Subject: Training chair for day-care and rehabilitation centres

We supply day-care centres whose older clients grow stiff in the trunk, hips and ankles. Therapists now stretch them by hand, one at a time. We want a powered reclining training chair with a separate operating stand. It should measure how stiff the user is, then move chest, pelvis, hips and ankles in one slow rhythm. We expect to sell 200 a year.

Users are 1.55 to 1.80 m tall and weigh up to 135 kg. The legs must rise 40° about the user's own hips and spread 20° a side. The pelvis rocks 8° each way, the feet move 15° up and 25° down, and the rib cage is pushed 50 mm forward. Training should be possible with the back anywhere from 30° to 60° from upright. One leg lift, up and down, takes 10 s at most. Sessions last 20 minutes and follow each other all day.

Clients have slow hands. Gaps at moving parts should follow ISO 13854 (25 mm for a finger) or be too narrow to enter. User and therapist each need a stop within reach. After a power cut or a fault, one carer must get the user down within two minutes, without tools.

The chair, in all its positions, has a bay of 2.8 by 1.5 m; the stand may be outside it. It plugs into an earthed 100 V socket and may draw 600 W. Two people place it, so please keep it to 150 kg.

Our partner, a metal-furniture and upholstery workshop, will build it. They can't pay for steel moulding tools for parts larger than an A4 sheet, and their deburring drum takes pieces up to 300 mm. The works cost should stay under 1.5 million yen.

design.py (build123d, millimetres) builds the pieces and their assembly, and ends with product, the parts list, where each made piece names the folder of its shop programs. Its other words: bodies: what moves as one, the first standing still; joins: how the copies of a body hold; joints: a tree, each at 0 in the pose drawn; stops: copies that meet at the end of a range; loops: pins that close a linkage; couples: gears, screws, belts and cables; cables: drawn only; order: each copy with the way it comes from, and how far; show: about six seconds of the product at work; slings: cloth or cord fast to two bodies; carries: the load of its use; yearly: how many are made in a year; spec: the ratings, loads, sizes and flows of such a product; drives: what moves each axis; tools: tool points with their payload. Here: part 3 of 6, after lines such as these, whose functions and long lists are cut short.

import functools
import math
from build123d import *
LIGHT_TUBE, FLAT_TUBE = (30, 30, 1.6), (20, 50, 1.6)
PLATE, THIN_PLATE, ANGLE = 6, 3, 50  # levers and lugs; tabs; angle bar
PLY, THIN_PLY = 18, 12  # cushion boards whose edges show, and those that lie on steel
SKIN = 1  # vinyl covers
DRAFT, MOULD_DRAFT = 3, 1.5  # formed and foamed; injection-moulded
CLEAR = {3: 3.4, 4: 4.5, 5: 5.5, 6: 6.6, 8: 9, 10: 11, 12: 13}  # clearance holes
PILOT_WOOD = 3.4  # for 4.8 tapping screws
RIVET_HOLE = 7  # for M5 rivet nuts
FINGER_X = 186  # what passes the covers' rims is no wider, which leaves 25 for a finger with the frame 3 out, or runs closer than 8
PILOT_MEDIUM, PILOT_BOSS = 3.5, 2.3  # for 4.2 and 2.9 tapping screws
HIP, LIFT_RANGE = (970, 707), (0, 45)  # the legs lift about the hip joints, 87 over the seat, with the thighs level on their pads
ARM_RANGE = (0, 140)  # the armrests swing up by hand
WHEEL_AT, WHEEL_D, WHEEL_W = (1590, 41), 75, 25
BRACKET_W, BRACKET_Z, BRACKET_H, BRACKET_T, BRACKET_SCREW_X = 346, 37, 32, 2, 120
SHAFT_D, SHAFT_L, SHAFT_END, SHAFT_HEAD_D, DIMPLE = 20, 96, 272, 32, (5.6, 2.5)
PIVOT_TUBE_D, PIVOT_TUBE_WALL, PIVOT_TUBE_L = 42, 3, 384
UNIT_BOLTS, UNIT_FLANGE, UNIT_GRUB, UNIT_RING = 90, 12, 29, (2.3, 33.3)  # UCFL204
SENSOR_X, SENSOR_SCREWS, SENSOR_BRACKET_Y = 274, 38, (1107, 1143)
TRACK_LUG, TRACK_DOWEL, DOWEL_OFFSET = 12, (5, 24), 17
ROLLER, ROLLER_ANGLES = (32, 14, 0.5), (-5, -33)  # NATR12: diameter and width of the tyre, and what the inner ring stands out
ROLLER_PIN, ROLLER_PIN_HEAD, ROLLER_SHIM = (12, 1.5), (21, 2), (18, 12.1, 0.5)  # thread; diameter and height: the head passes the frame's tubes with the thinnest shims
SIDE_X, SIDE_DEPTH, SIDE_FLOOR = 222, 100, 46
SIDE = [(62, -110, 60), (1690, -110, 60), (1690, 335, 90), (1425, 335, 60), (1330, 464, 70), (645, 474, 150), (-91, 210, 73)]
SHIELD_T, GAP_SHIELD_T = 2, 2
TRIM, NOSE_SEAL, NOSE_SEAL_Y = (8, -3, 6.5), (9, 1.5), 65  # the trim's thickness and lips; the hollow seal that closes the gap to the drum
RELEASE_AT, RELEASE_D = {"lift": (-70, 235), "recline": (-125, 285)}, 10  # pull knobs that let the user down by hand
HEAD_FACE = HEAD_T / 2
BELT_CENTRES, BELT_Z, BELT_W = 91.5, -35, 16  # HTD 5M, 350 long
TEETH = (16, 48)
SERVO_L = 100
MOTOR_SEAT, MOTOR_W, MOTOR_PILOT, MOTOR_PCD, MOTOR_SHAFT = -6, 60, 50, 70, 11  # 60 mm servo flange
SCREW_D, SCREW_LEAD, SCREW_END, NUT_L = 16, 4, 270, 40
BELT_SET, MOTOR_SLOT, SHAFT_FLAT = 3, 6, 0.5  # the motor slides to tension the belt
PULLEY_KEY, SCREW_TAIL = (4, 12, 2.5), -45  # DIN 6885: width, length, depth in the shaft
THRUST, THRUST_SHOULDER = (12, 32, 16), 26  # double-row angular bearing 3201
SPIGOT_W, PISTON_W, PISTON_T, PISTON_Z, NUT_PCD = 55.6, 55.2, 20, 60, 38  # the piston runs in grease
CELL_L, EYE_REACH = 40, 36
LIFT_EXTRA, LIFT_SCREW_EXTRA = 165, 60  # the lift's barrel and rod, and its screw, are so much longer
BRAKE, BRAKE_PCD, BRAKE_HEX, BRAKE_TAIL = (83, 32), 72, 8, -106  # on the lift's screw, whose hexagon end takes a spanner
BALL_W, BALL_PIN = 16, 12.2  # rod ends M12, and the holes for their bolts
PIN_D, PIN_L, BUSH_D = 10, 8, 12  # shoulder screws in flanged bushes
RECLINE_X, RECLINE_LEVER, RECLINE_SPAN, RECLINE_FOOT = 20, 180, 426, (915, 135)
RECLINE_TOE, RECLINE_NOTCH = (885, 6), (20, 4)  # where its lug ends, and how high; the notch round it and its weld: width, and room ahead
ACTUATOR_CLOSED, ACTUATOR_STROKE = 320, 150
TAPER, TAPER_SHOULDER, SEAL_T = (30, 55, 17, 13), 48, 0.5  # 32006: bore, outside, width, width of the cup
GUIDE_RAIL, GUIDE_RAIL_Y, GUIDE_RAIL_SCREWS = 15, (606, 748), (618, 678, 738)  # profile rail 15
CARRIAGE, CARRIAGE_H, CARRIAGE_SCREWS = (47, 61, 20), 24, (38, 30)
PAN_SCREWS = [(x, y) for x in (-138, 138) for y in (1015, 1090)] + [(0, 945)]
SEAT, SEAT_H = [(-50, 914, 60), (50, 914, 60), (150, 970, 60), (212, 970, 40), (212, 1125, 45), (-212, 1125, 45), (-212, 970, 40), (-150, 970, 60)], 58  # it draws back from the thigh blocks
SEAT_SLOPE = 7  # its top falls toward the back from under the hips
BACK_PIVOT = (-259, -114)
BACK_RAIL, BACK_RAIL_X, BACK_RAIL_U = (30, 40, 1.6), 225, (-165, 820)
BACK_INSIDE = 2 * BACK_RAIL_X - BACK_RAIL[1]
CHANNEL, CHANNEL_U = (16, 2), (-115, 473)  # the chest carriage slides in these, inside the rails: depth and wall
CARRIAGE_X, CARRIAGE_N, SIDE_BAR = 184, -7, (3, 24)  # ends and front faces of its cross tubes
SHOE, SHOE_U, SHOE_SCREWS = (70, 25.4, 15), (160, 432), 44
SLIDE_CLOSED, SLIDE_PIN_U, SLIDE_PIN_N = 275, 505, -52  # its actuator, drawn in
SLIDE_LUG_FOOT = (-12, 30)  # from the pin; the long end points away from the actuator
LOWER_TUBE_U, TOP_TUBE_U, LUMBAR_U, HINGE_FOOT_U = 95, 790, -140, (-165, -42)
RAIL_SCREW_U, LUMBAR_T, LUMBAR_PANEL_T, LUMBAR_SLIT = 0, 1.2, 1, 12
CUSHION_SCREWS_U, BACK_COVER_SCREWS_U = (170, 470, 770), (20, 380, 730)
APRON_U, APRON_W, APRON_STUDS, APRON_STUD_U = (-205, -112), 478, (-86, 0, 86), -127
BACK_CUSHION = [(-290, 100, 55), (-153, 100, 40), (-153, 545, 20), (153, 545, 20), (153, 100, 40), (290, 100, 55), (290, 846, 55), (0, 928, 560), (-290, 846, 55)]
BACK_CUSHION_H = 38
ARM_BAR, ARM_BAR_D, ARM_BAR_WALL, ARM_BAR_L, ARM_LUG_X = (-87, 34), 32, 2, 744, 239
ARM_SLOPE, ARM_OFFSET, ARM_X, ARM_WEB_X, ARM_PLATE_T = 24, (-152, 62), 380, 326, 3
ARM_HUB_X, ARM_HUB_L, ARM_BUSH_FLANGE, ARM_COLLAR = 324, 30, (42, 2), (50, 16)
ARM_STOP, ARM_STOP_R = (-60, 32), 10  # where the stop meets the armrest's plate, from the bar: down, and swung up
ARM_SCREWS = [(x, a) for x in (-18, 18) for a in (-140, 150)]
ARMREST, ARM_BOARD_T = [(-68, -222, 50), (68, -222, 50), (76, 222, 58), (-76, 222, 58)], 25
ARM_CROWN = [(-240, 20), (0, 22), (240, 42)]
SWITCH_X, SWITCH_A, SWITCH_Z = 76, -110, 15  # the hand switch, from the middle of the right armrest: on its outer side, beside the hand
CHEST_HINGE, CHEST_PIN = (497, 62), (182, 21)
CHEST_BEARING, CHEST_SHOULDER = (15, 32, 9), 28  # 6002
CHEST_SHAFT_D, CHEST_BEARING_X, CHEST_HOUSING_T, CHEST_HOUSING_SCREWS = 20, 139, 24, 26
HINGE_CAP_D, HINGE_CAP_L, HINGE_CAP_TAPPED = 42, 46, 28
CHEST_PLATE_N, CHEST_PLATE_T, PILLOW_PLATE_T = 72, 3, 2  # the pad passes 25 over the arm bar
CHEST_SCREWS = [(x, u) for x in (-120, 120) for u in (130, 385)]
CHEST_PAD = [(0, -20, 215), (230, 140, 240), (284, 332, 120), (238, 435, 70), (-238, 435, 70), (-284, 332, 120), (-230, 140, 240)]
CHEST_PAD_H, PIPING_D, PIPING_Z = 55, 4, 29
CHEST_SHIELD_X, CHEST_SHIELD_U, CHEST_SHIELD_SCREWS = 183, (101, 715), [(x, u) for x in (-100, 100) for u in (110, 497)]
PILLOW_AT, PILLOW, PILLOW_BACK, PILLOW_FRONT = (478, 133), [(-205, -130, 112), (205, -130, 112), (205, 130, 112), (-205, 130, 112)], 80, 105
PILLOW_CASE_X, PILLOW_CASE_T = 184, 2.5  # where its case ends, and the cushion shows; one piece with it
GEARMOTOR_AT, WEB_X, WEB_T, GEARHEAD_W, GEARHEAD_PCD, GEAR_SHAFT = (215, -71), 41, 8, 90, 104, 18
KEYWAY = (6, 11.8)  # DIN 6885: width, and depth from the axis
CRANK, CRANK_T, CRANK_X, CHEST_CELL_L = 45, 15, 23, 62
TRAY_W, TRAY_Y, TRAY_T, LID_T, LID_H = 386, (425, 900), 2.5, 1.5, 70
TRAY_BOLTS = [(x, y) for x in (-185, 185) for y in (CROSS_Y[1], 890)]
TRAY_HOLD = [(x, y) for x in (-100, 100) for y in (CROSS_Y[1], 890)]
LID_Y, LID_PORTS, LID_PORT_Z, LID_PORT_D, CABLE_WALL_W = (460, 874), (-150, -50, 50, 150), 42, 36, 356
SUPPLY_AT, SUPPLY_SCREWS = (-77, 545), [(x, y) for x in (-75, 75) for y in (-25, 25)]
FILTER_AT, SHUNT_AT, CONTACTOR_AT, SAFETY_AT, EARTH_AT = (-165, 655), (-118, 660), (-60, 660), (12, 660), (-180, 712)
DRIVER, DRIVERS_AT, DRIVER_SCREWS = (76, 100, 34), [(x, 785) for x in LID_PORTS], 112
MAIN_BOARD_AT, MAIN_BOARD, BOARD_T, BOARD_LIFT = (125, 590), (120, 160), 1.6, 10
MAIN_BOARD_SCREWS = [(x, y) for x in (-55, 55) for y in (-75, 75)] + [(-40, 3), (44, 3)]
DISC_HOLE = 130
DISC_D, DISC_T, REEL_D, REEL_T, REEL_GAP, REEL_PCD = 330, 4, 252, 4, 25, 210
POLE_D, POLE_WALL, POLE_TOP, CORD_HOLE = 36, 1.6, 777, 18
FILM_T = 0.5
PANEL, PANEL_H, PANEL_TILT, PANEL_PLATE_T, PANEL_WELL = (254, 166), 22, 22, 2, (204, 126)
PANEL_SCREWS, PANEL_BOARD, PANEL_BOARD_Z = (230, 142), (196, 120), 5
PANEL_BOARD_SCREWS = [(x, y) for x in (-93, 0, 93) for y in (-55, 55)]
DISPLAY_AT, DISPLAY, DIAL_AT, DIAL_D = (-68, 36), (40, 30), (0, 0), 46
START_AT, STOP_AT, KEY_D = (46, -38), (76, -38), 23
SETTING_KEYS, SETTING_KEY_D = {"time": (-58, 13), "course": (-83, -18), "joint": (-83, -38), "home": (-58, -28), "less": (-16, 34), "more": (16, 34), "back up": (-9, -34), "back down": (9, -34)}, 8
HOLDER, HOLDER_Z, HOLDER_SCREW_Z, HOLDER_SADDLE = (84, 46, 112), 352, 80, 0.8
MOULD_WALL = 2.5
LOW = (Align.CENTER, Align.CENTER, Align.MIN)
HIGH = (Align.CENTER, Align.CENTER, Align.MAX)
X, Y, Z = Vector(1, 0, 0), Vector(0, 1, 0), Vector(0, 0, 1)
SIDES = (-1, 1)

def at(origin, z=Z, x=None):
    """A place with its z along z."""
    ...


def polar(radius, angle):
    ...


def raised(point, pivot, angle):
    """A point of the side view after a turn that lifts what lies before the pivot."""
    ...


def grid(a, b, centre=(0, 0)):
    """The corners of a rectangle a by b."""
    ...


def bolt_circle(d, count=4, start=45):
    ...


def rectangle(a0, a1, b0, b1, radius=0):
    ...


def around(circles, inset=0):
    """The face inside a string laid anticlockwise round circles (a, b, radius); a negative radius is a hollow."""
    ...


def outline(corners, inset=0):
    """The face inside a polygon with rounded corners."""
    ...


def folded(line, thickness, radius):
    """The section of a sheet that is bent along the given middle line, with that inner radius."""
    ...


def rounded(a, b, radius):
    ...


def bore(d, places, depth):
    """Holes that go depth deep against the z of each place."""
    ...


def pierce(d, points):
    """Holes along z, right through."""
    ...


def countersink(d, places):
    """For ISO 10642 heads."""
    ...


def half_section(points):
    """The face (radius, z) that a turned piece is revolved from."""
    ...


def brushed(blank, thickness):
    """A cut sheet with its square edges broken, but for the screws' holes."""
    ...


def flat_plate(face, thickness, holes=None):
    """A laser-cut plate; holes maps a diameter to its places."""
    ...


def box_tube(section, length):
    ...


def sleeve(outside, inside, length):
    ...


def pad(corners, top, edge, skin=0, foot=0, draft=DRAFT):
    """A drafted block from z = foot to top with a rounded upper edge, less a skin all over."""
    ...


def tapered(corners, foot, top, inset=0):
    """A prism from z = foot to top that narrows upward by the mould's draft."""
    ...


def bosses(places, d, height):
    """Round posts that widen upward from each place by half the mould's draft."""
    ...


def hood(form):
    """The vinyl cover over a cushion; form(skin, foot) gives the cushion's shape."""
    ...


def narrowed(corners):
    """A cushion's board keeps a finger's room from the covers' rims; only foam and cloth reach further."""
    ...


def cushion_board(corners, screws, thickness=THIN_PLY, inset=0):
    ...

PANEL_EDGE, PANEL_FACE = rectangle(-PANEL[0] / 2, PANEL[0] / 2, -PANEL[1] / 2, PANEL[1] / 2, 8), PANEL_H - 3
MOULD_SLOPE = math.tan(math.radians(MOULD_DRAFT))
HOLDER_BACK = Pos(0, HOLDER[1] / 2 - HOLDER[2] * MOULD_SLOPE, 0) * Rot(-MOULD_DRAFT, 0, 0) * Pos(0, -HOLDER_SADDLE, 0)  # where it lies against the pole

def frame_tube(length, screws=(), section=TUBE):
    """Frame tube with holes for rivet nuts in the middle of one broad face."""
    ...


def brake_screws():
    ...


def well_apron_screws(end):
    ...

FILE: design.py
def seat_form(skin=0, foot=0):
    slope, top = math.tan(math.radians(DRAFT)), Plane((0, HIP[0], SEAT_H - THIN_PLY), z_dir=(0, *polar(1, 90 - SEAT_SLOPE))).offset(-skin)
    with BuildPart() as form:
        loft([Pos(0, 0, z) * outline(SEAT, skin + z * slope) for z in (foot, SEAT_H)], ruled=True)
        split(bisect_by=top, keep=Keep.BOTTOM)
        fillet(form.faces().sort_by(Axis.Z)[-1].edges(), 20 - skin)
    return form.part


def make_seat_board():
    return cushion_board([(a, b, min(r, 25)) for a, b, r in narrowed(SEAT)], PAN_SCREWS + well_apron_screws(1))


def make_seat_foam():
    return seat_form(SKIN)


def make_seat_cover():
    return hood(seat_form)


# ---------------------------------------------------------------- back and armrests
def make_back_rail():
    start, (depth, _, wall) = BACK_RAIL_U[0], BACK_RAIL
    with BuildPart() as rail:
        add(frame_tube(BACK_RAIL_U[1] - start, [APRON_STUD_U - start, RAIL_SCREW_U - start], BACK_RAIL))
        bore(CLEAR[5], [at((depth / 2, 0, u - start), X) for u in CUSHION_SCREWS_U], wall)
        bore(12, [at((-depth / 2, 0, u - start), -X) for u in CUSHION_SCREWS_U], wall)  # for the driver
        bore(RIVET_HOLE, [at((-depth / 2, 0, u - start), -X) for u in BACK_COVER_SCREWS_U], wall)
    return rail.part


def make_slide_channel():
    """y = 0 is its back."""
    (depth, wall), half = CHANNEL, BACK_RAIL[0] / 2
    with BuildPart() as channel:
        extrude(outline(rectangle(-half, half, 0, depth)) - outline(rectangle(wall - half, half - wall, wall, depth)), CHANNEL_U[1] - CHANNEL_U[0], dir=Z)
    return channel.part


def make_back_cross_tube():
    return box_tube(FLAT_TUBE, BACK_INSIDE)


def flat_tube(half, middle, screws):
    """Lies across the back at u = middle, with holes for rivet nuts at the places (x, u)."""
    with BuildPart() as tube:
        add(box_tube(FLAT_TUBE, 2 * half))
        bore(RIVET_HOLE, [at((FLAT_TUBE[0] / 2, middle - u, half + x), X) for x, u in screws], FLAT_TUBE[2])
    return tube.part


def make_lower_tube():
    return flat_tube(CARRIAGE_X, LOWER_TUBE_U, CHEST_SHIELD_SCREWS[::2])


def chest_housing_screws():
    x = CHEST_BEARING_X + 9 - CHEST_HOUSING_T / 2
    return [(side * x, way * CHEST_HOUSING_SCREWS / 2) for side in SIDES for way in SIDES]


def make_hinge_tube():
    with BuildPart() as tube:
        add(flat_tube(CARRIAGE_X, CHEST_HINGE[0], CHEST_SHIELD_SCREWS[1::2]))
        for d, way in ((CLEAR[6], 1), (12, -1)):
            bore(d, [at((way * FLAT_TUBE[0] / 2, u, CARRIAGE_X + x), X * way) for x, u in chest_housing_screws()], FLAT_TUBE[2])
    return tube.part


def shoe_screws(u):
    return [(u + way * SHOE_SCREWS / 2, -BACK_RAIL[0] / 2) for way in SIDES]


def make_side_bar():
    (t, height), rear, half = SIDE_BAR, CARRIAGE_N - FLAT_TUBE[0], FLAT_TUBE[1] / 2
    return flat_plate(outline(rectangle(LOWER_TUBE_U - half, CHEST_HINGE[0] + half, rear, rear + height, 3)), t, {CLEAR[5]: [p for u in SHOE_U for p in shoe_screws(u)]})


def make_slide_shoe():
    return flat_plate(rounded(*SHOE[:2], 5), SHOE[2], {PILOT_WOOD: [(way * SHOE_SCREWS / 2, 0) for way in SIDES]})


def make_slide_lug():
    """Spans its tube from wall to wall."""
    root = CARRIAGE_N - FLAT_TUBE[0] - SLIDE_PIN_N
    return flat_plate(around([*[(along, root, 0) for along in SLIDE_LUG_FOOT[::-1]], (0, 0, 11)]), PLATE, {8: [(0, 0)]})


def make_lumbar_tube():
    return flat_tube(BACK_INSIDE / 2, LUMBAR_U, [(x, APRON_STUD_U) for x in APRON_STUDS])


def make_hinge_plate():
    (low, high), depth = HINGE_FOOT_U, -BACK_RAIL[0]
    edge = [(*BACK_PIVOT, 38), (high - 8, depth - 10, 8), (high, depth, 0), (low, depth, 0)]
    return flat_plate(around(edge), PLATE, {PIVOT_TUBE_D + 0.4: [BACK_PIVOT]})


def make_hinge_foot():
    """Lies behind rail and channel, so that the hinge plate stands a finger's room from the cover's rim."""
    return flat_plate(outline(rectangle(FINGER_X, BACK_RAIL_X + BACK_RAIL[1] / 2 - 6, *HINGE_FOOT_U, 3)), PLATE)


def make_lumbar_panel():
    """Goes down with the carriage, behind the lumbar tube."""
    half = BACK_INSIDE / 2 - CHANNEL[0] - LUMBAR_SLIT
    return flat_plate(outline(rectangle(-half, half, CHANNEL_U[0] - 8, LOWER_TUBE_U - 10, 4)), LUMBAR_PANEL_T)


def make_lumbar_apron():
    studs = [(x, APRON_STUD_U) for x in (-BACK_RAIL_X, *APRON_STUDS, BACK_RAIL_X)]
    return flat_plate(outline(rectangle(-APRON_W / 2, APRON_W / 2, *APRON_U, 8)), LUMBAR_T, {CLEAR[5]: studs})


def make_arm_bar():
    return sleeve(ARM_BAR_D, ARM_BAR_D - 2 * ARM_BAR_WALL, ARM_BAR_L)


def make_arm_bar_lug():
    return flat_plate(around([(-24, -ARM_BAR[1], 0), (24, -ARM_BAR[1], 0), (0, 0, 24)]), PLATE, {ARM_BAR_D + 0.4: [(0, 0)]})


def arm_web_blank():
    bar, top = (-ARM_OFFSET[0], -ARM_OFFSET[1]), -ARM_PLATE_T
    return flat_plate(around([(*bar, 30), (180, top, 0), (-130, top, 0), (-130, top - 8, 0)]), PLATE, {PIVOT_TUBE_D + 0.4: [bar]})


def make_arm_web():
    return brushed(arm_web_blank(), PLATE)


def make_arm_hub():
    return sleeve(PIVOT_TUBE_D, PIVOT_TUBE_D - 2 * PIVOT_TUBE_WALL, ARM_HUB_L)


def make_arm_stop():
    """Its nose carries the armrest's plate, which meets its tail when it is swung up."""
    nose, tail = [(along, ARM_OFFSET[1] - ARM_PLATE_T - ARM_STOP_R) for along in ARM_STOP]
    return flat_plate(around([(*nose, ARM_STOP_R), (*raised(tail, (0, 0), ARM_RANGE[1]), ARM_STOP_R), (0, 0, 25)]), PLATE, {ARM_BAR_D + 0.4: [(0, 0)]})


def arm_plate_blank():
    return flat_plate(outline(rectangle(-66, 45, -168, 182, 14)) - outline(rectangle(-30, 20, -105, 115, 20)), ARM_PLATE_T, {CLEAR[5]: ARM_SCREWS})


def make_arm_plate():
    return brushed(arm_plate_blank(), ARM_PLATE_T)


def armrest_form(skin=0, foot=0):
    slope = math.tan(math.radians(DRAFT))
    crown = Edge.make_three_point_arc(*[(0, a, b - skin) for a, b in ARM_CROWN])
    with BuildPart() as form:
        loft([Pos(0, 0, z) * outline(ARMREST, skin + z * slope) for z in (foot, 60)], ruled=True)
        with Locations(at(crown.arc_center, X)):
            Cylinder(crown.radius, 400, rotation=(0, 0, 90), mode=Mode.SUBTRACT)
        fillet(max(form.faces().filter_by(GeomType.CYLINDER), key=lambda f: f.area).edges(), 15 - skin)
    return form.part


def make_armrest_board():
    return cushion_board(ARMREST, ARM_SCREWS + switch_screws(), ARM_BOARD_T)  # one board serves either side


def make_armrest_foam():
    return armrest_form(SKIN)


def make_armrest_cover():
    return hood(armrest_form)


def back_form(skin=0, foot=0):
    return pad(BACK_CUSHION, BACK_CUSHION_H - PLY, 16, skin, foot)


def switch_screws():
    return [(17 - SWITCH_X, SWITCH_A + way * 25) for way in SIDES]


def make_back_board():
    return cushion_board(BACK_CUSHION, [(side * BACK_RAIL_X, u) for side in SIDES for u in CUSHION_SCREWS_U], PLY)


def make_back_foam():
    return back_form(SKIN)


def make_back_cushion_cover():
    return hood(back_form)


def make_switch_bracket():
    t = BRACKET_T
    with BuildPart() as bracket:
        extrude(Plane.XZ.offset(-SWITCH_A) * folded([(28 - SWITCH_X, -t / 2), (t / 2 - SWITCH_X, -t / 2), (t / 2 - SWITCH_X, 34)], t, t), 40, both=True)
        pierce(CLEAR[5], switch_screws())
    return bracket.part


# ---------------------------------------------------------------- chest pad and pillow
def make_gearmotor_web():
    (u, n), half, rear = GEARMOTOR_AT, GEARHEAD_W / 2 - 8, CARRIAGE_N - FLAT_TUBE[0]
    low, high = LOWER_TUBE_U + FLAT_TUBE[1] / 2, CHEST_HINGE[0] - FLAT_TUBE[1] / 2
    edge = [(low, CARRIAGE_N - 1, 0), (low, rear, 0), (low + 16, rear - 10, -10), (u - half, n - half, 11), (u + half, n - half, 11), (high, rear, 0), (high, CARRIAGE_N - 1, 0)]
    window = around([(u + half + 46, -52, 29), (high - 66, -30, 7)])
    return flat_plate(around(edge) - window, WEB_T, {36: [GEARMOTOR_AT], 8: [(u + a, n + b) for a, b in bolt_circle(GEARHEAD_PCD)]})


def crank_outline():
    return around([(0, 0, 21), (CRANK, 0, 13)])


def make_crank():
    with BuildPart() as crank:
        extrude(crank_outline(), CRANK_T)
        pierce(GEAR_SHAFT, [(0, 0)])
        with Locations((0, 0, CRANK_T / 2)):
            Box(KEYWAY[1], KEYWAY[0], CRANK_T, align=(Align.MIN, Align.CENTER, Align.CENTER), mode=Mode.SUBTRACT)
        pierce(12, [(CRANK, 0)])
        bore(8, [at((-21, 0, CRANK_T / 2), -X)], 21)
    return crank.part


def make_chest_shield():
    """Keeps fingers from crank and actuator wherever the carriage stands; the link works through its slot."""
    u, x = CHEST_PIN[0], CHEST_BEARING_X + 9 - CHEST_HOUSING_T / 2
    with BuildSketch() as face:
        add(outline(rectangle(-CHEST_SHIELD_X, CHEST_SHIELD_X, *CHEST_SHIELD_U, 8)))
        add([around([(0, u - 8, 18.5), (0, u + 8, 18.5)]), outline(rectangle(-36, 0, u - 13, u + 11, 5))], mode=Mode.SUBTRACT)  # the load cell and its lead
        with Locations(*[(side * x, CHEST_HINGE[0]) for side in SIDES]):
            RectangleRounded(CHEST_HOUSING_T + 4, 46, 2, mode=Mode.SUBTRACT)
    return flat_plate(face.face(), SHIELD_T, {CLEAR[5]: CHEST_SHIELD_SCREWS})


def make_chest_shaft():
    r, seat = CHEST_SHAFT_D / 2, CHEST_BEARING_X
    end = [(r, seat), (7.5, seat), (7.5, seat + 8), (7, seat + 8.5), (4.8, seat + 8.5), (4.8, seat + 11.5), (6, seat + 11.5), (6, seat + 27), (4.8, seat + 28.2), (0, seat + 28.2)]
    with BuildPart() as shaft:
        revolve(half_section([(a, -z) for a, z in end[::-1]] + end), Axis.Z)
    return shaft.part


def chest_housing_outline():
    foot = CARRIAGE_N - CHEST_HINGE[1]
    return around([(-21, foot, 0), (21, foot, 0), (0, 0, 21)])


def make_chest_housing():
    drop = CHEST_HINGE[1] - CARRIAGE_N
    with BuildPart() as housing:
        extrude(chest_housing_outline(), CHEST_HOUSING_T)
        pierce(CHEST_SHOULDER, [(0, 0)])
        bore(CHEST_BEARING[1], [(0, 0, CHEST_HOUSING_T)], CHEST_BEARING[2])
        bore(6, [at((way * CHEST_HOUSING_SCREWS / 2, -drop, CHEST_HOUSING_T / 2), -Y) for way in SIDES], 20)
    return housing.part


def make_hinge_cap():
    r = HINGE_CAP_D / 2
    with BuildPart() as cap:
        revolve(half_section([(6, 0), (10, 0), (10, 1), (r - 1, 1), (r, 2), (r, HINGE_CAP_L - 6), (r - 6, HINGE_CAP_L), (0, HINGE_CAP_L), (0, HINGE_CAP_TAPPED), (6, HINGE_CAP_TAPPED)]), Axis.Z)
    return cap.part


def make_chest_rib():
    (u, n), (pin_u, pin_n) = CHEST_HINGE, CHEST_PIN
    low, top = CHEST_SCREWS[0][1] - 10, PILLOW_AT[1] - PILLOW_PLATE_T
    edge = [(*CHEST_PIN, 17), (u, n - 2, 24), (u + 24, top, 0), (u - 36, top, 0), (u - 44, CHEST_PLATE_N + 8, -8), (low, CHEST_PLATE_N, 0), (low, CHEST_PLATE_N - 10, 0)]
    window = around([(pin_u + 50, pin_n + 21, 17), (pin_u + 150, pin_n + 27, 11)])
    return flat_plate(around(edge) - window, PLATE, {BALL_PIN: [CHEST_PIN], CHEST_SHAFT_D + 0.3: [CHEST_HINGE]})


def make_chest_plate():
    (x, low), (_, high) = CHEST_SCREWS[2:]
    with BuildPart() as plate:
        extrude(outline(rectangle(-x - 18, x + 18, low - 18, high + 18, 20)), CHEST_PLATE_T)
        for side in SIDES:
            extrude(outline(rectangle(side * 26, side * (x - 15), low + 30, high - 30, 20)), CHEST_PLATE_T, mode=Mode.SUBTRACT)
        pierce(CLEAR[5], CHEST_SCREWS)
    return plate.part


def make_pillow_plate():
    return flat_plate(outline(rectangle(-110, 110, -58, 40, 30)), PILLOW_PLATE_T)


def chest_form(skin=0, foot=0):
    return pad(CHEST_PAD, CHEST_PAD_H, 24, skin, foot)


def make_chest_board():
    return cushion_board(CHEST_PAD, CHEST_SCREWS, inset=2)


def make_chest_foam():
    return chest_form(SKIN, THIN_PLY)


def make_chest_cover():
    return hood(chest_form)


def pillow_form():
    """z = 0 is its widest plane."""
    with BuildPart() as form:
        for skin in (0, PILLOW_CASE_T):
            add(pad(PILLOW, PILLOW_FRONT, 96, skin))
            add(pad(PILLOW, PILLOW_BACK, 64, skin).mirror(Plane.XY))
            if not skin:
                Box(2 * PILLOW_CASE_X, 400, 400, mode=Mode.INTERSECT)
    return form.part


def make_pillow():
    with BuildPart() as pillow:
        add(pillow_form())
        with Locations((0, 0, -PILLOW_BACK)):
            add(pad(rectangle(-90, 90, -32, 32, 28), 120, 18, foot=-1), mode=Mode.SUBTRACT)  # cored out
    return pillow.part


# ---------------------------------------------------------------- electrics
def ear_screws(centre, pitch):
    return [(centre[0], centre[1] + way * pitch / 2) for way in SIDES]


def supply_screws():
    return [(SUPPLY_AT[0] + x, SUPPLY_AT[1] + y) for x, y in SUPPLY_SCREWS]


def unit_screws():
    return [p for centre in DRIVERS_AT for p in ear_screws(centre, DRIVER_SCREWS)] + [p for centre in (FILTER_AT, SHUNT_AT, CONTACTOR_AT, SAFETY_AT) for p in ear_screws(centre, 66)]


def board_posts():
    return [(MAIN_BOARD_AT[0] + x, MAIN_BOARD_AT[1] + y) for x, y in MAIN_BOARD_SCREWS]


def recline_notch():
    """Tray and cable wall lie round the recline lug's toe."""
    width, room = RECLINE_NOTCH
    return outline(rectangle(RECLINE_X - width / 2, RECLINE_X + width / 2, RECLINE_TOE[0] - room, RECLINE_FOOT[0], room))


def make_electrics_tray():
    holes = {CLEAR[5]: TRAY_BOLTS + TRAY_HOLD, CLEAR[4]: supply_screws() + [EARTH_AT], PILOT_MEDIUM: unit_screws(), CLEAR[3]: board_posts()}
    return flat_plate(outline(rectangle(-TRAY_W / 2, TRAY_W / 2, *TRAY_Y, 5)) - recline_notch(), TRAY_T, holes)


def make_electrics_lid():
    """Its end walls come down outside the tray's edges, so that spills run past."""
    t, (front, rear), half = LID_T, LID_Y, TRAY_W / 2
    x = half + t / 2 + 0.5
    with BuildPart() as lid:
        extrude(Plane.YZ * folded([(TRAY_Y[0], t / 2), (front, t / 2), (front, LID_H), (rear, LID_H), (rear, t / 2), (TRAY_Y[1], t / 2)], t, t), half - t, both=True)
        extrude(Plane.XZ.offset(-front - 2 * t) * folded([(-x, 0.5 - TRAY_T), (-x, LID_H), (x, LID_H), (x, 0.5 - TRAY_T)], t, t), rear - front - 4 * t, dir=Y)
        bore(CLEAR[5], [(x, y, t) for x, y in TRAY_BOLTS], t)
        bore(12, [(x, y, t) for x, y in TRAY_HOLD[::2]], t)
        with Locations((0, rear - 2 * t, 0)):  # it lifts off the cable wall, with every lead in place
            Box(CABLE_WALL_W + 2, LID_H, 3 * LID_H, align=(Align.CENTER, Align.MIN, Align.CENTER), mode=Mode.SUBTRACT)
        with BuildSketch(Plane.XZ.offset(-front - t)):
            with Locations((30, LID_H / 2)), GridLocations(24, 0, 13, 1):
                SlotOverall(34, 4, rotation=90)  # vents, away from the mains terminals
        extrude(amount=2 * t, mode=Mode.SUBTRACT)
        with BuildSketch(Plane.YZ):
            with Locations((DRIVERS_AT[0][1], LID_H / 2)), GridLocations(14, 0, 7, 1):
                SlotOverall(34, 4, rotation=90)
        extrude(amount=TRAY_W, both=True, mode=Mode.SUBTRACT)
    return lid.part


def make_cable_wall():
    """The leads are laid into its slots from above, plugs and all, in slit grommets."""
    t, rear = LID_T, LID_Y[1]
    with BuildPart() as wall:
        extrude(Plane.YZ * folded([(rear, LID_H - t), (rear, t / 2), (TRAY_Y[1], t / 2)], t, t), CABLE_WALL_W / 2, both=True)
        bore(CLEAR[5], [(x, y, t) for x, y in TRAY_HOLD[1::2]], t)
        extrude(recline_notch(), t, dir=Z, mode=Mode.SUBTRACT)
        with BuildSketch(Plane.XZ.offset(-rear)):
            with Locations(*[(x, LID_PORT_Z) for x in LID_PORTS]):
                Circle(LID_PORT_D / 2)
                Rectangle(LID_PORT_D - 10, LID_H, align=(Align.CENTER, Align.MIN))
        extrude(amount=t, both=True, mode=Mode.SUBTRACT)
    return wall.part


def bare_board(size, screws):
    return flat_plate(outline(rectangle(-size[0] / 2, size[0] / 2, -size[1] / 2, size[1] / 2)), BOARD_T, {3.2: screws})


def make_main_board():
    return bare_board(MAIN_BOARD, MAIN_BOARD_SCREWS)


def make_panel_board():
    return bare_board(PANEL_BOARD, PANEL_BOARD_SCREWS)


# ---------------------------------------------------------------- operating stand
def stand_disc_blank():
    with BuildPart() as disc:
        Cylinder(DISC_D / 2, DISC_T, align=LOW)
        pierce(DISC_HOLE, [(0, 0)])
        pierce(CLEAR[5], bolt_circle(REEL_PCD, 3, 0))
        countersink(5, [at((x, y, 0), -Z) for x, y in bolt_circle(REEL_PCD, 3, 0)])
    return disc.part


def make_stand_disc():
    return brushed(stand_disc_blank(), DISC_T)


def make_reel_disc():
    with BuildPart() as disc:
        Cylinder(REEL_D / 2, REEL_T, align=LOW)
        pierce(CORD_HOLE, [(0, 0)])
        pierce(5, bolt_circle(REEL_PCD, 3, 0))
    return disc.part


def make_pole():
    foot = DISC_T + REEL_GAP + REEL_T
    with BuildPart() as pole:
        with Locations((0, 0, foot)):
            add(sleeve(POLE_D, POLE_D - 2 * POLE_WALL, POLE_TOP))
        split(bisect_by=Plane(Pos(0, 0, POLE_TOP) * Rot(PANEL_TILT, 0, 0)), keep=Keep.BOTTOM)
        bore(PILOT_MEDIUM, [at((0, -POLE_D / 2, HOLDER_Z + HOLDER_SCREW_Z), -Y)], 2 * POLE_WALL)
    return pole.part


def make_panel_plate():
    edge = rectangle(3 - PANEL[0] / 2, PANEL[0] / 2 - 3, 3 - PANEL[1] / 2, PANEL[1] / 2 - 3, 6)
    return flat_plate(outline(edge), PANEL_PLATE_T, {24: [(0, 0)], CLEAR[3]: grid(*PANEL_SCREWS)})


def panel_windows():
    with BuildSketch() as windows:
        with Locations(DISPLAY_AT):
            RectangleRounded(DISPLAY[0] + 0.6, DISPLAY[1] + 0.6, 1)
        with Locations(DIAL_AT):
            Circle(DIAL_D / 2 + 0.3)
        with Locations(START_AT, STOP_AT):
            Circle(KEY_D / 2 + 0.3)
        with Locations(*SETTING_KEYS.values()):
            Circle(SETTING_KEY_D / 2 + 0.3)
    return windows.sketch


def panel_form():
    with BuildPart() as form:
        add(tapered(PANEL_EDGE, 0, PANEL_H))
        fillet(form.edges().group_by(Axis.Z)[-1], 4)
        with BuildSketch(Plane.XY.offset(PANEL_FACE)):
            RectangleRounded(*PANEL_WELL, 4)
        extrude(amount=PANEL_H, mode=Mode.SUBTRACT)
    return form.part


def make_panel_case():
    roof, floor = PANEL_H - MOULD_WALL, PANEL_FACE - MOULD_WALL
    with BuildPart() as room:
        add(tapered(PANEL_EDGE, 0, roof, MOULD_WALL))
        fillet(room.edges().group_by(Axis.Z)[-1], 1.5)
        extrude(Pos(0, 0, floor) * rounded(PANEL_WELL[0] + 2 * MOULD_WALL, PANEL_WELL[1] + 2 * MOULD_WALL, 6.5), PANEL_H, dir=Z, mode=Mode.SUBTRACT)
    with BuildPart() as case:
        add(panel_form())
        add(room.part, mode=Mode.SUBTRACT)
        extrude(panel_windows(), PANEL_H, mode=Mode.SUBTRACT)
        for pattern, foot, top in ((grid(*PANEL_SCREWS), 0, roof), (PANEL_BOARD_SCREWS, PANEL_BOARD_Z + BOARD_T, floor)):
            bosses([(x, y, foot) for x, y in pattern], 6, top - foot)
            bore(PILOT_BOSS, [at((x, y, foot), -Z) for x, y in pattern], 9.5)
    return case.part


def make_panel_film():
    with BuildPart() as film:
        with BuildSketch():
            RectangleRounded(PANEL_WELL[0] - 1, PANEL_WELL[1] - 1, 3.5)
        extrude(amount=FILM_T)
        extrude(panel_windows(), FILM_T, mode=Mode.SUBTRACT)
    return film.part


def holder_form(skin=0):
    (w, depth, h), taper = HOLDER, 7
    lean = h * MOULD_SLOPE
    foot, mouth = rectangle(taper - w / 2, w / 2 - taper, lean - depth / 2, depth / 2 - lean, 12), rectangle(-w / 2, w / 2, -depth / 2, depth / 2, 12)
    with BuildPart() as form:
        loft([Pos(0, 0, skin) * outline(foot, skin), Pos(0, 0, h) * outline(mouth, skin)], ruled=True)
        fillet(form.edges().group_by(Axis.Z)[0], 4 - skin)
        if not skin:  # the saddle keeps it upright on the pole
            with Locations(HOLDER_BACK * Pos(0, POLE_D / 2 + 0.1, 0)):
                Cylinder(POLE_D / 2 + 0.2, 3 * h, mode=Mode.SUBTRACT)
    return form.part


def make_switch_holder():
    with BuildPart() as holder:
        add(holder_form())
        add(holder_form(MOULD_WALL), mode=Mode.SUBTRACT)
        bore(CLEAR[4], [HOLDER_BACK * at((0, 1, HOLDER_SCREW_Z), Y)], MOULD_WALL + 2)
        bore(12, [HOLDER_BACK * at((0, -HOLDER[1], HOLDER_SCREW_Z), -Y)], HOLDER[1] / 2)  # for the driver
    return holder.part


# ---------------------------------------------------------------- bought parts, to their sizes
PITCH = {3: 0.5, 4: 0.7, 5: 0.8, 6: 1, 8: 1.25, 10: 1.5, 12: 1.75, 16: 2, 20: 2.5}
RIB_GRIP = 0.3  # how far a tube plug's ribs are bent
BUSH_GRIP = 0.04  # a bush's oversize in its H7 seat
KEY = {3: 2.5, 4: 3, 5: 4, 6: 5, 8: 6, 10: 8, 12: 10}
FLATS = {3: 5.5, 4: 7, 5: 8, 6: 10, 8: 13, 10: 16, 12: 18, 16: 24}


def turned(points, socket=0, depth=0):
    """A bought round part from its half section, with a hexagon socket in its top."""
    with BuildPart() as part:
        revolve(half_section(points), Axis.Z)
        if socket:
            with BuildSketch(Plane.XY.offset(max(z for _, z in points))):
                RegularPolygon(socket / 2, 6, major_radius=False)
            extrude(amount=-depth, mode=Mode.SUBTRACT)
    return part.part


def shank(d, length, top=0):
    return [(0, -length), (d / 2 - 0.5, -length), (d / 2, 0.5 - length), (d / 2, top)]


def make_cap_screw(d, length):
    head = {3: 5.5, 4: 7, 5: 8.5, 6: 10, 8: 13, 10: 16, 12: 18}[d] / 2
    return turned(shank(d, length) + [(head, 0), (head, d), (0, d)], KEY[d], d / 2)


def make_button_screw(d, length):
    return turned(shank(d, length) + [(0.95 * d, 0), (0.95 * d, 0.1 * d), (0.75 * d, 0.35 * d), (0.42 * d, 0.55 * d), (0, 0.55 * d)], {3: 2, 4: 2.5, 5: 3, 6: 4, 8: 5}[d], 0.35 * d)


def make_countersunk_screw(d, length):
    return turned(shank(d, length, -0.62 * d) + [(1.12 * d, 0), (0, 0)], d - 2, 0.4 * d)


def make_tapping_screw(d, length):
    return turned([(0, -length), (0.1 * d, -length), (d / 2, 0.8 * d - length), (d / 2, 0), (0.95 * d, 0), (0.95 * d, 0.45 * d), (0.63 * d, 0.83 * d), (0, 0.83 * d)])


def make_set_screw(d, length):
    return turned(shank(d, length) + [(0, 0)], d / 2, 2.5)


def make_dog_screw():
    return turned([(0, -12), (2.75, -12), (2.75, -8), (4, -7), (4, 0), (0, 0)], 4, 3)


def make_shoulder_screw(d, length, thread, thread_length):
    return turned(shank(thread, length + thread_length, -length) + [(d / 2 - 0.02, -length), (d / 2 - 0.02, 0), (d / 2 + 3, 0), (d / 2 + 3, 0.7 * d), (0, 0.7 * d)], d / 2, 4)


def make_nut(d, height, collar=0):
    with BuildPart() as nut:
        with BuildSketch():
            RegularPolygon(FLATS[d] / 2, 6, major_radius=False)
        extrude(amount=height)
        if collar:
            Cylinder(0.47 * FLATS[d], height + collar, align=LOW)
        pierce(d, [(0, 0)])
    return nut.part


def make_standoff(d, length, stud):
    """Male and female; z = 0 is its foot."""
    with BuildPart() as standoff:
        with BuildSketch():
            RegularPolygon(FLATS[d] / 2, 6, major_radius=False)
        extrude(amount=length)
        Cylinder(d / 2, stud, align=HIGH)
        bore(d, [(0, 0, length)], min(2.2 * d, length - 2))
    return standoff.part


def make_flanged_bush():
    outside = (BUSH_D + BUSH_GRIP) / 2
    return turned([(5, 0), (9, 0), (9, -1), (outside, -1), (outside, -1 - PLATE), (5, -1 - PLATE)])


def make_arm_bush():
    """z = 0 is the underside of its flange."""
    (flange, t), inside, outside = ARM_BUSH_FLANGE, ARM_BAR_D / 2 + 0.1, (PIVOT_TUBE_D + BUSH_GRIP) / 2 - PIVOT_TUBE_WALL
    return turned([(inside, -t), (flange / 2, -t), (flange / 2, 0), (outside, 0), (outside, ARM_HUB_L), (inside, ARM_HUB_L)])


def make_arm_collar():
    with BuildPart() as collar:
        add(sleeve(ARM_COLLAR[0], ARM_BAR_D + 0.04, ARM_COLLAR[1]))
        bore(8, [at((ARM_COLLAR[0] / 2, 0, ARM_COLLAR[1] / 2), X)], ARM_COLLAR[0] / 2)
    return collar.part


def make_roller_inner_ring():
    return sleeve(21, ROLLER_PIN[0], ROLLER[1] + 2 * ROLLER[2])


def make_spring_pin():
    d, length = TRACK_DOWEL
    with BuildPart() as pin:
        revolve(half_section([(d / 2 - 1, -length), (d / 2 - 0.5, -length), (d / 2, 1 - length), (d / 2, -1), (d / 2 - 0.5, 0), (d / 2 - 1, 0)]), Axis.Z)
        Box(0.6, d, length, align=(Align.CENTER, Align.MAX, Align.MAX), mode=Mode.SUBTRACT)
    return pin.part


def make_roller():
    return turned(rectangle(10.55, ROLLER[0] / 2, ROLLER[2], ROLLER[2] + ROLLER[1]))


def make_profile_rail():
    """Tapped from its base at z = 0, and hung under it."""
    half = GUIDE_RAIL / 2
    flank = [(half, 0), (half, -5), (half - 2, -7), (half - 2, -9), (half, -11), (half, -GUIDE_RAIL)]
    with BuildPart() as rail:
        extrude(Plane.XZ.offset(-GUIDE_RAIL_Y[0]) * outline(flank + [(-x, z) for x, z in flank[::-1]]), GUIDE_RAIL_Y[1] - GUIDE_RAIL_Y[0], dir=Y)
        bore(5, [(0, y, 0) for y in GUIDE_RAIL_SCREWS], 10)
    return rail.part

def make_rail_carriage():
    """z = 0 is the base of its rail."""
    half = GUIDE_RAIL / 2 + 0.04
    flank = [(half, 0), (half, -5.02), (half - 2, -7.02), (half - 2, -8.98), (half, -10.98), (half, -GUIDE_RAIL - 0.04)]
    with BuildPart() as carriage:
        with Locations((0, 0, -CARRIAGE_H)):
            Box(*CARRIAGE, align=LOW)
        extrude(Plane.XZ * outline(flank + [(-x, z) for x, z in flank[::-1]]), CARRIAGE[1], both=True, mode=Mode.SUBTRACT)
        bore(5, [at((x, y, -CARRIAGE_H), -Z) for x, y in grid(*CARRIAGE_SCREWS)], 11)
    return carriage.part


def make_bearing_unit_housing():
    with BuildPart() as housing:
        extrude(around([(-UNIT_BOLTS / 2, 0, 11.5), (0, 0, 30), (UNIT_BOLTS / 2, 0, 11.5), (0, 0, 30)]), UNIT_FLANGE)
        with Locations((0, 0, UNIT_FLANGE)):
            Cone(28, 27, 13.5, align=LOW)
        pierce(28.3, [(0, 0)])
        pierce(12, [(side * UNIT_BOLTS / 2, 0) for side in SIDES])
    return housing.part


def make_bearing_unit_ring():
    with BuildPart() as ring:
        revolve(half_section(rectangle(SHAFT_D / 2, 14.1, *UNIT_RING)), Axis.Z)
        bore(6, [at((0, 15, UNIT_GRUB), Y)], 10)
    return ring.part


def make_levelling_foot():
    with BuildPart() as foot:
        revolve(half_section([(0, 0), (25, 0), (25, 4), (10, 17), (6, 17), (6, 78), (0, 78)]), Axis.Z)
        with BuildSketch(Plane.XY.offset(21)):
            RegularPolygon(8.5, 6, major_radius=False)
        extrude(amount=7)
    return foot.part


def make_transport_wheel():
    r = WHEEL_D / 2
    return turned([(6.05, 0), (r - 4, 0), (r, 4), (r, WHEEL_W - 4), (r - 4, WHEEL_W), (6.05, WHEEL_W)])


def make_left_edge_trim():
    """Rubber edge protector, clipped over the side cover's rim."""
    thickness, outside, inside = TRIM
    with BuildPart() as trim:
        for foot, height, outer, inner in ((-thickness, thickness, outside, inside), (0, 5, outside, 0.35), (0, 2.5, 2.8, inside)):
            extrude(Pos(0, 0, foot) * (outline(SIDE, outer) - outline(SIDE, inner)), height, dir=Z)
        split(bisect_by=Plane.XZ.offset(-SIDE_FLOOR), keep=Keep.BOTTOM)
    return trim.part


def make_right_edge_trim():
    with BuildPart() as trim:
        add(make_left_edge_trim().mirror(Plane.XY))
    return trim.part


def make_nose_seal():
    """A hollow bulb on the trim, which leaves the drum no gap for a finger, and gives way to one."""
    (height, wall), (_, outside, inside) = NOSE_SEAL, TRIM
    with BuildPart() as seal:
        extrude(outline(SIDE, outside) - outline(SIDE, inside), height, dir=Z)
        extrude(Pos(0, 0, wall) * (outline(SIDE, outside + wall) - outline(SIDE, inside - wall)), height - 2 * wall, dir=Z, mode=Mode.SUBTRACT)
        extrude(outline(rectangle(SIDE[-1][0] - 20, NOSE_SEAL_Y, SIDE_FLOOR, SIDE[5][1])), height, dir=Z, mode=Mode.INTERSECT)
    return seal.part


def make_release_bush():
    """z = 0 lies on the wall."""
    r = RELEASE_D / 2
    return turned([(2.05, -14), (r, -14), (r, 0), (8, 0), (8, 4), (2.05, 4)])


def make_release_knob():
    return turned([(0, -18), (2, -18), (2, 4), (6, 4), (6, 16), (15, 20), (15, 25), (11, 28), (0, 28)])


def make_servo_motor():
    """z = 0 is the flange's face; the shaft leaves toward -z."""
    length = SERVO_L
    with BuildPart() as motor:
        with BuildSketch():
            RectangleRounded(MOTOR_W, MOTOR_W, 7)
        extrude(amount=length - 22)
        Cylinder(27, length, align=LOW)  # encoder
        Cylinder(MOTOR_PILOT / 2 - 0.02, 3, align=HIGH)
        with Locations((0, MOTOR_W / 2, length - 36)):
            Box(26, 20, 18)  # keyed sockets
        bore(MOTOR_SHAFT + 0.1, [at((0, 0, -3), -Z)], 53)
        bore(5, [at((x, y, 0), -Z) for x, y in bolt_circle(MOTOR_PCD)], 11)
    return motor.part


def pulley_key(shaft):
    """The key as it sits in a shaft so thick, toward -x."""
    width, length, depth = PULLEY_KEY
    with BuildPart() as key:
        with Locations((depth - shaft / 2 - width / 2, 0)):
            Box(width, width, length)
    return key.part


def make_servo_shaft():
    with BuildPart() as shaft:
        with Locations((0, 0, -30)):
            Cylinder(MOTOR_SHAFT / 2, 80, align=LOW)
        with Locations((MOTOR_SHAFT / 2 - SHAFT_FLAT + 1, 0, -30)):
            Box(2, MOTOR_SHAFT, 26, align=LOW, mode=Mode.SUBTRACT)
        add(pulley_key(MOTOR_SHAFT).moved(Pos(0, 0, -18)))
    return shaft.part


def pulley_radius(teeth):
    return teeth * 5 / math.pi / 2 - 0.57


def make_pulley(teeth, hole, hub=0):
    """HTD 5M, keyed; the teeth run from z = 0 to the belt's width. The small pulley has flanges, and a hub under them."""
    r = pulley_radius(teeth)
    with BuildPart() as pulley:
        with BuildSketch():
            Circle(r)
            with PolarLocations(r - 0.6, teeth):
                Circle(1.55, mode=Mode.SUBTRACT)
        extrude(amount=BELT_W)
        if hub:
            with Locations((0, 0, -1), (0, 0, BELT_W)):
                Cylinder(r + 3, 1, align=LOW)
            Cylinder(hub / 2, 9, align=HIGH)
            bore(5, [at((hub / 2, 0, -5), X)], hub / 2)
        pierce(hole, [(0, 0)])
        Box(hole / 2 + 1.8, PULLEY_KEY[0], 4 * BELT_W, align=(Align.MAX, Align.CENTER, Align.CENTER), mode=Mode.SUBTRACT)
    return pulley.part


def make_timing_belt():
    wheels = [(0, 0, pulley_radius(TEETH[1])), (0, BELT_CENTRES, pulley_radius(TEETH[0]))]
    with BuildPart() as belt:
        extrude(around(wheels, -1.7), 15)
        extrude(around(wheels), 15, mode=Mode.SUBTRACT)
    return belt.part


def make_ball_screw(extra=0):
    r, seat, end = SCREW_D / 2, THRUST[0] / 2, SCREW_END + extra
    with BuildPart() as screw:
        add(turned([(0, SCREW_TAIL), (seat, SCREW_TAIL), (seat, HEAD_FACE), (r, HEAD_FACE), (r, end), (0, end)]))
        add(pulley_key(THRUST[0]).moved(Pos(0, 0, BELT_Z + BELT_W / 2)), mode=Mode.SUBTRACT)
    return screw.part


def make_lift_screw():
    with BuildPart() as screw:
        add(make_ball_screw(LIFT_SCREW_EXTRA))
        with BuildSketch(Plane.XY.offset(SCREW_TAIL)):
            RegularPolygon(BRAKE_HEX / 2, 6, major_radius=False)
        extrude(amount=BRAKE_TAIL - SCREW_TAIL)
    return screw.part


def make_screw_brake():
    """z = 0 lies on its plate; the release lever stands toward +y."""
    with BuildPart() as brake:
        Cylinder(BRAKE[0] / 2, BRAKE[1], align=HIGH)
        with Locations((0, BRAKE[0] / 2 + 20, -BRAKE[1] / 2)):
            Box(12, 50, 4)
        pierce(18.2, [(0, 0)])
        bore(50.2, [(0, 0, -3)], 6.2)
        pierce(CLEAR[4], brake_screws())
    return brake.part


def make_screw_brake_disc():
    with BuildPart() as disc:
        Cylinder(9, 16, align=HIGH)
        with Locations((0, 0, -3.1)):
            Cylinder(25, 6, align=HIGH)
        with BuildSketch():
            RegularPolygon(BRAKE_HEX / 2 + 0.02, 6, major_radius=False)
        extrude(amount=-16, mode=Mode.SUBTRACT)
    return disc.part


def make_ball_nut():
    """z = 0 is the face of the flange."""
    with BuildPart() as nut:
        Cylinder(24, 10, align=HIGH)
        Box(48, 40, 10, align=HIGH, mode=Mode.INTERSECT)
        Cylinder(14, NUT_L, align=HIGH)
        pierce(SCREW_D, [(0, 0)])
        pierce(CLEAR[5], bolt_circle(NUT_PCD))
    return nut.part


def make_load_cell():
    return turned([(0, -18), (10, -18), (10, 0), (19, 0), (19, CELL_L - 4), (14, CELL_L), (6, CELL_L), (6, CELL_L - 25), (0, CELL_L - 25)])


def make_chest_load_cell():
    end = CHEST_CELL_L / 2
    return turned([(0, 22 - end), (6, 22 - end), (6, -end), (12, -end), (16, 4 - end), (16, end - 4), (12, end), (6, end), (6, end - 22), (0, end - 22)])


def make_rod_end():
    """M12; the ball's centre is the origin, its bore lies along x and the stud toward -z."""
    with BuildPart() as body:
        Cylinder(16, 12, rotation=(0, 90, 0))
        with Locations((0, 0, -12)):
            Cylinder(6, 42, align=HIGH)
        Sphere(11.15, mode=Mode.SUBTRACT)
    return body.part


def make_rod_end_ball():
    with BuildPart() as ball:
        Sphere(11.11)
        Box(30, 30, BALL_W, mode=Mode.INTERSECT)
        pierce(12, [(0, 0)])
    return ball.part


def make_recline_actuator():
    """The rear pin is the origin and lies along x; the motor is toward +y."""
    top = ACTUATOR_CLOSED - 22
    with BuildPart() as housing:
        extrude(Pos(0, 0, 18) * around([(0, 0, 26), (0, 46, 26)]), 45)
        Box(28, 28, 20, align=LOW)
        Cylinder(14, 28, rotation=(0, 90, 0))
        with Locations((0, 0, 63)):
            Cylinder(19, top - 63, align=LOW)
            with Locations((0, 46)):
                Cylinder(21, 92, align=LOW)
        with Locations((0, 0, top)):
            Cylinder(20.5, 14, align=HIGH)
        with Locations((0, 0, 1)):
            Box(PLATE + 0.6, 40, 32, mode=Mode.SUBTRACT)
        bore(10.2, [at((14, 0, 0), X)], 28)
        bore(25.3, [(0, 0, top)], top - 61)
    return housing.part


def make_recline_actuator_rod():
    """The front pin is the origin."""
    with BuildPart() as rod:
        with Locations((0, 0, 12.5)):
            Cylinder(12.5, ACTUATOR_CLOSED - 50.5, align=HIGH)
        Cylinder(12, 28, rotation=(0, 90, 0))
        Box(PLATE + 0.6, 40, 64, mode=Mode.SUBTRACT)
        bore(10.2, [at((14, 0, 0), X)], 28)
    return rod.part


def make_clevis_pin():
    return turned([(0, -35), (5, -35), (5, -29.1), (4, -29.1), (4, -28.05), (5, -28.05), (5, 0), (9, 0), (9, 4), (0, 4)])


def make_e_clip():
    with BuildPart() as clip:
        add(sleeve(16, 8, 1))
        Box(10, 7, 3, align=(Align.MIN, Align.CENTER, Align.CENTER), mode=Mode.SUBTRACT)
    return clip.part


def make_taper_cup():
    """32006; z = 0 is the back of the cup."""
    return turned([(21.8, 0), (TAPER[1] / 2, 0), (TAPER[1] / 2, TAPER[3]), (25.6, TAPER[3])])


def make_taper_cone():
    return turned([(TAPER[0] / 2, 0), (19, 0), (19, 1), (22.05, 1), (25.55, TAPER[3]), (21, TAPER[3] + 1), (21, TAPER[2]), (TAPER[0] / 2, TAPER[2])])


def make_bearing_seal():
    """Clamped on the cone at z = 0; its lip runs on the cup's face."""
    r, lip = TAPER[1] / 2 - 0.5, TAPER[3] - TAPER[2] + 0.05
    return turned([(TAPER[0] / 2, 0), (r - SEAL_T, 0), (r - SEAL_T, lip), (r, lip), (r, SEAL_T), (TAPER[0] / 2, SEAL_T)])


def make_index_plunger():
    """z = 0 is the underside of the hexagon."""
    with BuildPart() as body:
        Cylinder(6, 20, align=HIGH)
        with BuildSketch():
            RegularPolygon(7, 6, major_radius=False)
        extrude(amount=7)
        pierce(6.06, [(0, 0)])
    return body.part


def make_index_pin():
    return turned([(0, -26), (2.5, -26), (3, -25.5), (3, 7), (7.5, 7), (7.5, 15), (12.5, 23), (12.5, 27), (8, 31), (0, 31)])


def make_belt_knob():
    with BuildPart() as knob:
        revolve(half_section(shank(8, 20) + [(8, 0), (7, 12), (16, 15), (16, 22), (12, 25), (0, 25)]), Axis.Z)
        with PolarLocations(18, 6):
            Cylinder(5, 60, mode=Mode.SUBTRACT)
    return knob.part


def make_strap_ring(width):
    """One bar lies along y through the origin."""
    with BuildPart() as ring:
        extrude(outline(rectangle(-2, 28, -width / 2 - 8, width / 2 + 8, 7)), 2, both=True)
        extrude(outline(rectangle(2, 24, -width / 2 - 4, width / 2 + 4, 3)), 2, both=True, mode=Mode.SUBTRACT)
        fillet([e for e in ring.edges() if abs(e.center().Z) > 1.9], 1.8)
    return ring.part


def make_hook_tape(size):
    return flat_plate(rounded(*size[:2], 5), size[2])


def make_chest_piping():
    """The welt in the seam round the chest pad's cover."""
    inset = PIPING_Z * math.tan(math.radians(DRAFT))
    with BuildPart() as piping:
        extrude(outline(CHEST_PAD, inset - 0.8 * PIPING_D) - outline(CHEST_PAD, inset - 0.1), PIPING_D / 2, both=True)
        fillet([e for face in piping.faces().filter_by(Plane.XY) for e in face.outer_wire().edges()], 0.45 * PIPING_D)
    return piping.part


def make_small_actuator(closed):
    """The rear eye is the origin and lies along x; the motor is toward -x."""
    top = closed - 18
    with BuildPart() as housing:
        extrude(Plane.YZ * around([(0, 0, 11), (11, 18, 0), (-11, 18, 0)]), 3.5, both=True)
        extrude(Pos(0, 0, 18) * around([(-30, 0, 16), (0, 0, 16)]), 28)
        with Locations((0, 0, 46)):
            Cylinder(12, top - 46, align=LOW)
            with Locations((-30, 0)):
                Cylinder(15, 62, align=LOW)
        bore(PIN_D, [at((4, 0, 0), X)], 8)
        bore(14.2, [(0, 0, top)], top - 48)
    return housing.part


def make_small_actuator_rod(closed):
    with BuildPart() as rod:
        extrude(Plane.YZ * around([(0, 0, 10), (-6, -17, 0), (6, -17, 0)]), 3.5, both=True)
        with Locations((0, 0, -16)):
            Cylinder(7, closed - 64, align=HIGH)
        bore(PIN_D, [at((4, 0, 0), X)], 8)
    return rod.part


def make_gearmotor():
    """z = 0 is the flange's face; the shaft leaves toward -z."""
    with BuildPart() as motor:
        with BuildSketch():
            RectangleRounded(GEARHEAD_W, GEARHEAD_W, 8)
        extrude(amount=12)
        Cylinder(43, 62, align=LOW)
        Cylinder(39, 130, align=LOW)
        Cylinder(17.9, 5, align=HIGH)
        pierce(CLEAR[8], bolt_circle(GEARHEAD_PCD))
        bore(GEAR_SHAFT + 0.1, [at((0, 0, -5), -Z)], 45)
    return motor.part


def make_gearmotor_shaft():
    length = WEB_X + WEB_T - CRANK_X
    with BuildPart() as shaft:
        with Locations((0, 0, -length)):
            Cylinder(GEAR_SHAFT / 2, length + 40, align=LOW)
            Box(11.5, 6, CRANK_T, align=(Align.MIN, Align.CENTER, Align.MIN))  # key
    return shaft.part


def eared_box(size, pitch, hole, ear=2):
    """A case on a foot with an ear at each end of y."""
    with BuildPart() as case:
        Box(*size, align=LOW)
        extrude(around([(0, -pitch / 2, 6), (0, pitch / 2, 6)]), ear)
        pierce(hole, ear_screws((0, 0), pitch))
    return case.part


def make_servo_driver():
    with BuildPart() as driver:
        add(eared_box(DRIVER, DRIVER_SCREWS, CLEAR[4]))
        with Locations((0, DRIVER[1] / 2 - 12, DRIVER[2]), (-22, 12 - DRIVER[1] / 2, DRIVER[2]), (22, 12 - DRIVER[1] / 2, DRIVER[2])):
            Box(24, 10, 16, mode=Mode.SUBTRACT)  # keyed sockets for motor, supply and control
    return driver.part


def make_pivot_sensor():
    return eared_box((26, 26, 14), SENSOR_SCREWS, CLEAR[4], 4)


def make_power_supply():
    with BuildPart() as supply:
        Box(225, 124, 41, align=LOW)
        with Locations((-112.5, 0, 41)):
            Box(34, 124, 40, mode=Mode.SUBTRACT)  # terminal row, under its clip-on cover
        bore(56, [(50, 0, 41)], 2)  # fan
        bore(4, [at((x, y, 0), -Z) for x, y in SUPPLY_SCREWS], 7)
    return supply.part


def make_mains_inlet():
    with BuildPart() as inlet:
        extrude(outline([(-15.5, -25.7, 2), (15.5, -25.7, 2), (27, 0, 8), (15.5, 25.7, 2), (-15.5, 25.7, 2), (-27, 0, 8)]), 3)
        with BuildSketch():
            RectangleRounded(27, 47, 2)
        extrude(amount=-24)
        with Locations((0, -13, 3)):
            Box(23, 16, 30, mode=Mode.SUBTRACT)
        with Locations((0, 14, 3)):
            Box(19, 13, 5)  # rocker
        pierce(CLEAR[3], [(-20, 0), (20, 0)])
    return inlet.part


def make_panel_socket():
    return turned([(0, -12), (8, -12), (8, 0), (9.5, 0), (9.5, 2), (8, 2), (8, 9), (6.5, 9), (6.5, -4), (0, -4)])


def make_panel_plug():
    return turned([(0, -2), (6.4, -2), (6.4, 9), (8, 9), (8, 3), (9.5, 3), (9.5, 13), (7.5, 13), (7.5, 30), (5, 40), (0, 40)])


def make_mains_connector():
    """IEC 60320 C13; z = 0 is the inlet's face."""
    with BuildPart() as connector:
        Box(23.05, 16.05, 15, align=HIGH)
        loft([Pos(0, 0, z) * rounded(a, b, 4) for z, a, b in ((0, 28, 21), (28, 24, 18), (50, 11, 11))], ruled=True)
    return connector.part


def make_mains_plug():
    """Two blades and an earth pin; it lies on z = 0, and its cord leaves at x = 0."""
    with BuildPart() as body:
        loft([Plane.YZ.offset(-x) * Pos(0, 10) * rounded(a, b, 4) for x, a, b in ((0, 10, 10), (20, 16, 16), (30, 26, 20), (52, 26, 20))], ruled=True)
        with Locations((-60, -6.35, 7), (-60, 6.35, 7)):
            Box(16, 1.5, 6.3)
        with Locations(at((-52, 0, 16), -X)):
            Cylinder(2.4, 21, align=LOW)
    return body.part


def make_socket_nut():
    with BuildPart() as nut:
        with BuildSketch():
            RegularPolygon(9.5, 6, major_radius=False)
        extrude(amount=3)
        pierce(16, [(0, 0)])
    return nut.part


def make_grommet(hole, inside, sheet):
    r, bore_r = hole / 2, inside / 2
    return turned([(bore_r, -3), (r, -3), (r + 1, 0), (r, 0), (r, sheet), (r + 3, sheet), (r + 3, sheet + 2), (bore_r, sheet + 2)])


def make_tube_plug():
    hole = ARM_BAR_D / 2 - ARM_BAR_WALL
    with BuildPart() as plug:
        revolve(half_section([(0, -12), (hole - 1.5, -12), (hole - 1.5, 0), (ARM_BAR_D / 2, 0), (ARM_BAR_D / 2 - 2, 4), (0, 4)]), Axis.Z)
        with Locations((0, 0, -4), (0, 0, -8)):
            Cylinder(hole + RIB_GRIP, 0.8)
    return plug.part


def make_box_plug(section):
    w, h, wall = section
    with BuildPart() as plug:
        extrude(rounded(w, h, 2 * wall), 3)
        extrude(rounded(w - 2 * wall - 3, h - 2 * wall - 3, 1), -12)
        for z in (-4, -8):
            extrude(Pos(0, 0, z) * rounded(w - 2 * (wall - RIB_GRIP), h - 2 * (wall - RIB_GRIP), wall + RIB_GRIP), 0.4, both=True)
    return plug.part


def make_hand_switch():
    with BuildPart() as switch:
        add(pad(rectangle(-56, 56, -19, 19, 16), 17, 7))
        with Locations((25, 0, 0)):
            Cylinder(9, 19, align=LOW)  # stop button
    return switch.part


def panel_part_height():
    return PANEL_H - 2 - PANEL_BOARD_Z - BOARD_T


def make_display():
    with BuildPart() as display:
        Box(*DISPLAY, panel_part_height(), align=LOW)
    return display.part


def make_round_part(d, proud):
    top = panel_part_height() + proud
    return turned([(0, 0), (d / 2, 0), (d / 2, top - 0.8), (d / 2 - 1.5, top), (0, top)])


# ---------------------------------------------------------------- where each copy goes, in the order of assembly
PLACES, BODIES, JOINS = {}, {"frame": []}, []
JOINTS, LOOPS, COUPLES, STOPS, SLINGS, DRIVES, TOOLS, CARRIES = [], [], [], [], [], [], [], []
HAND = {1: "left", -1: "right"}
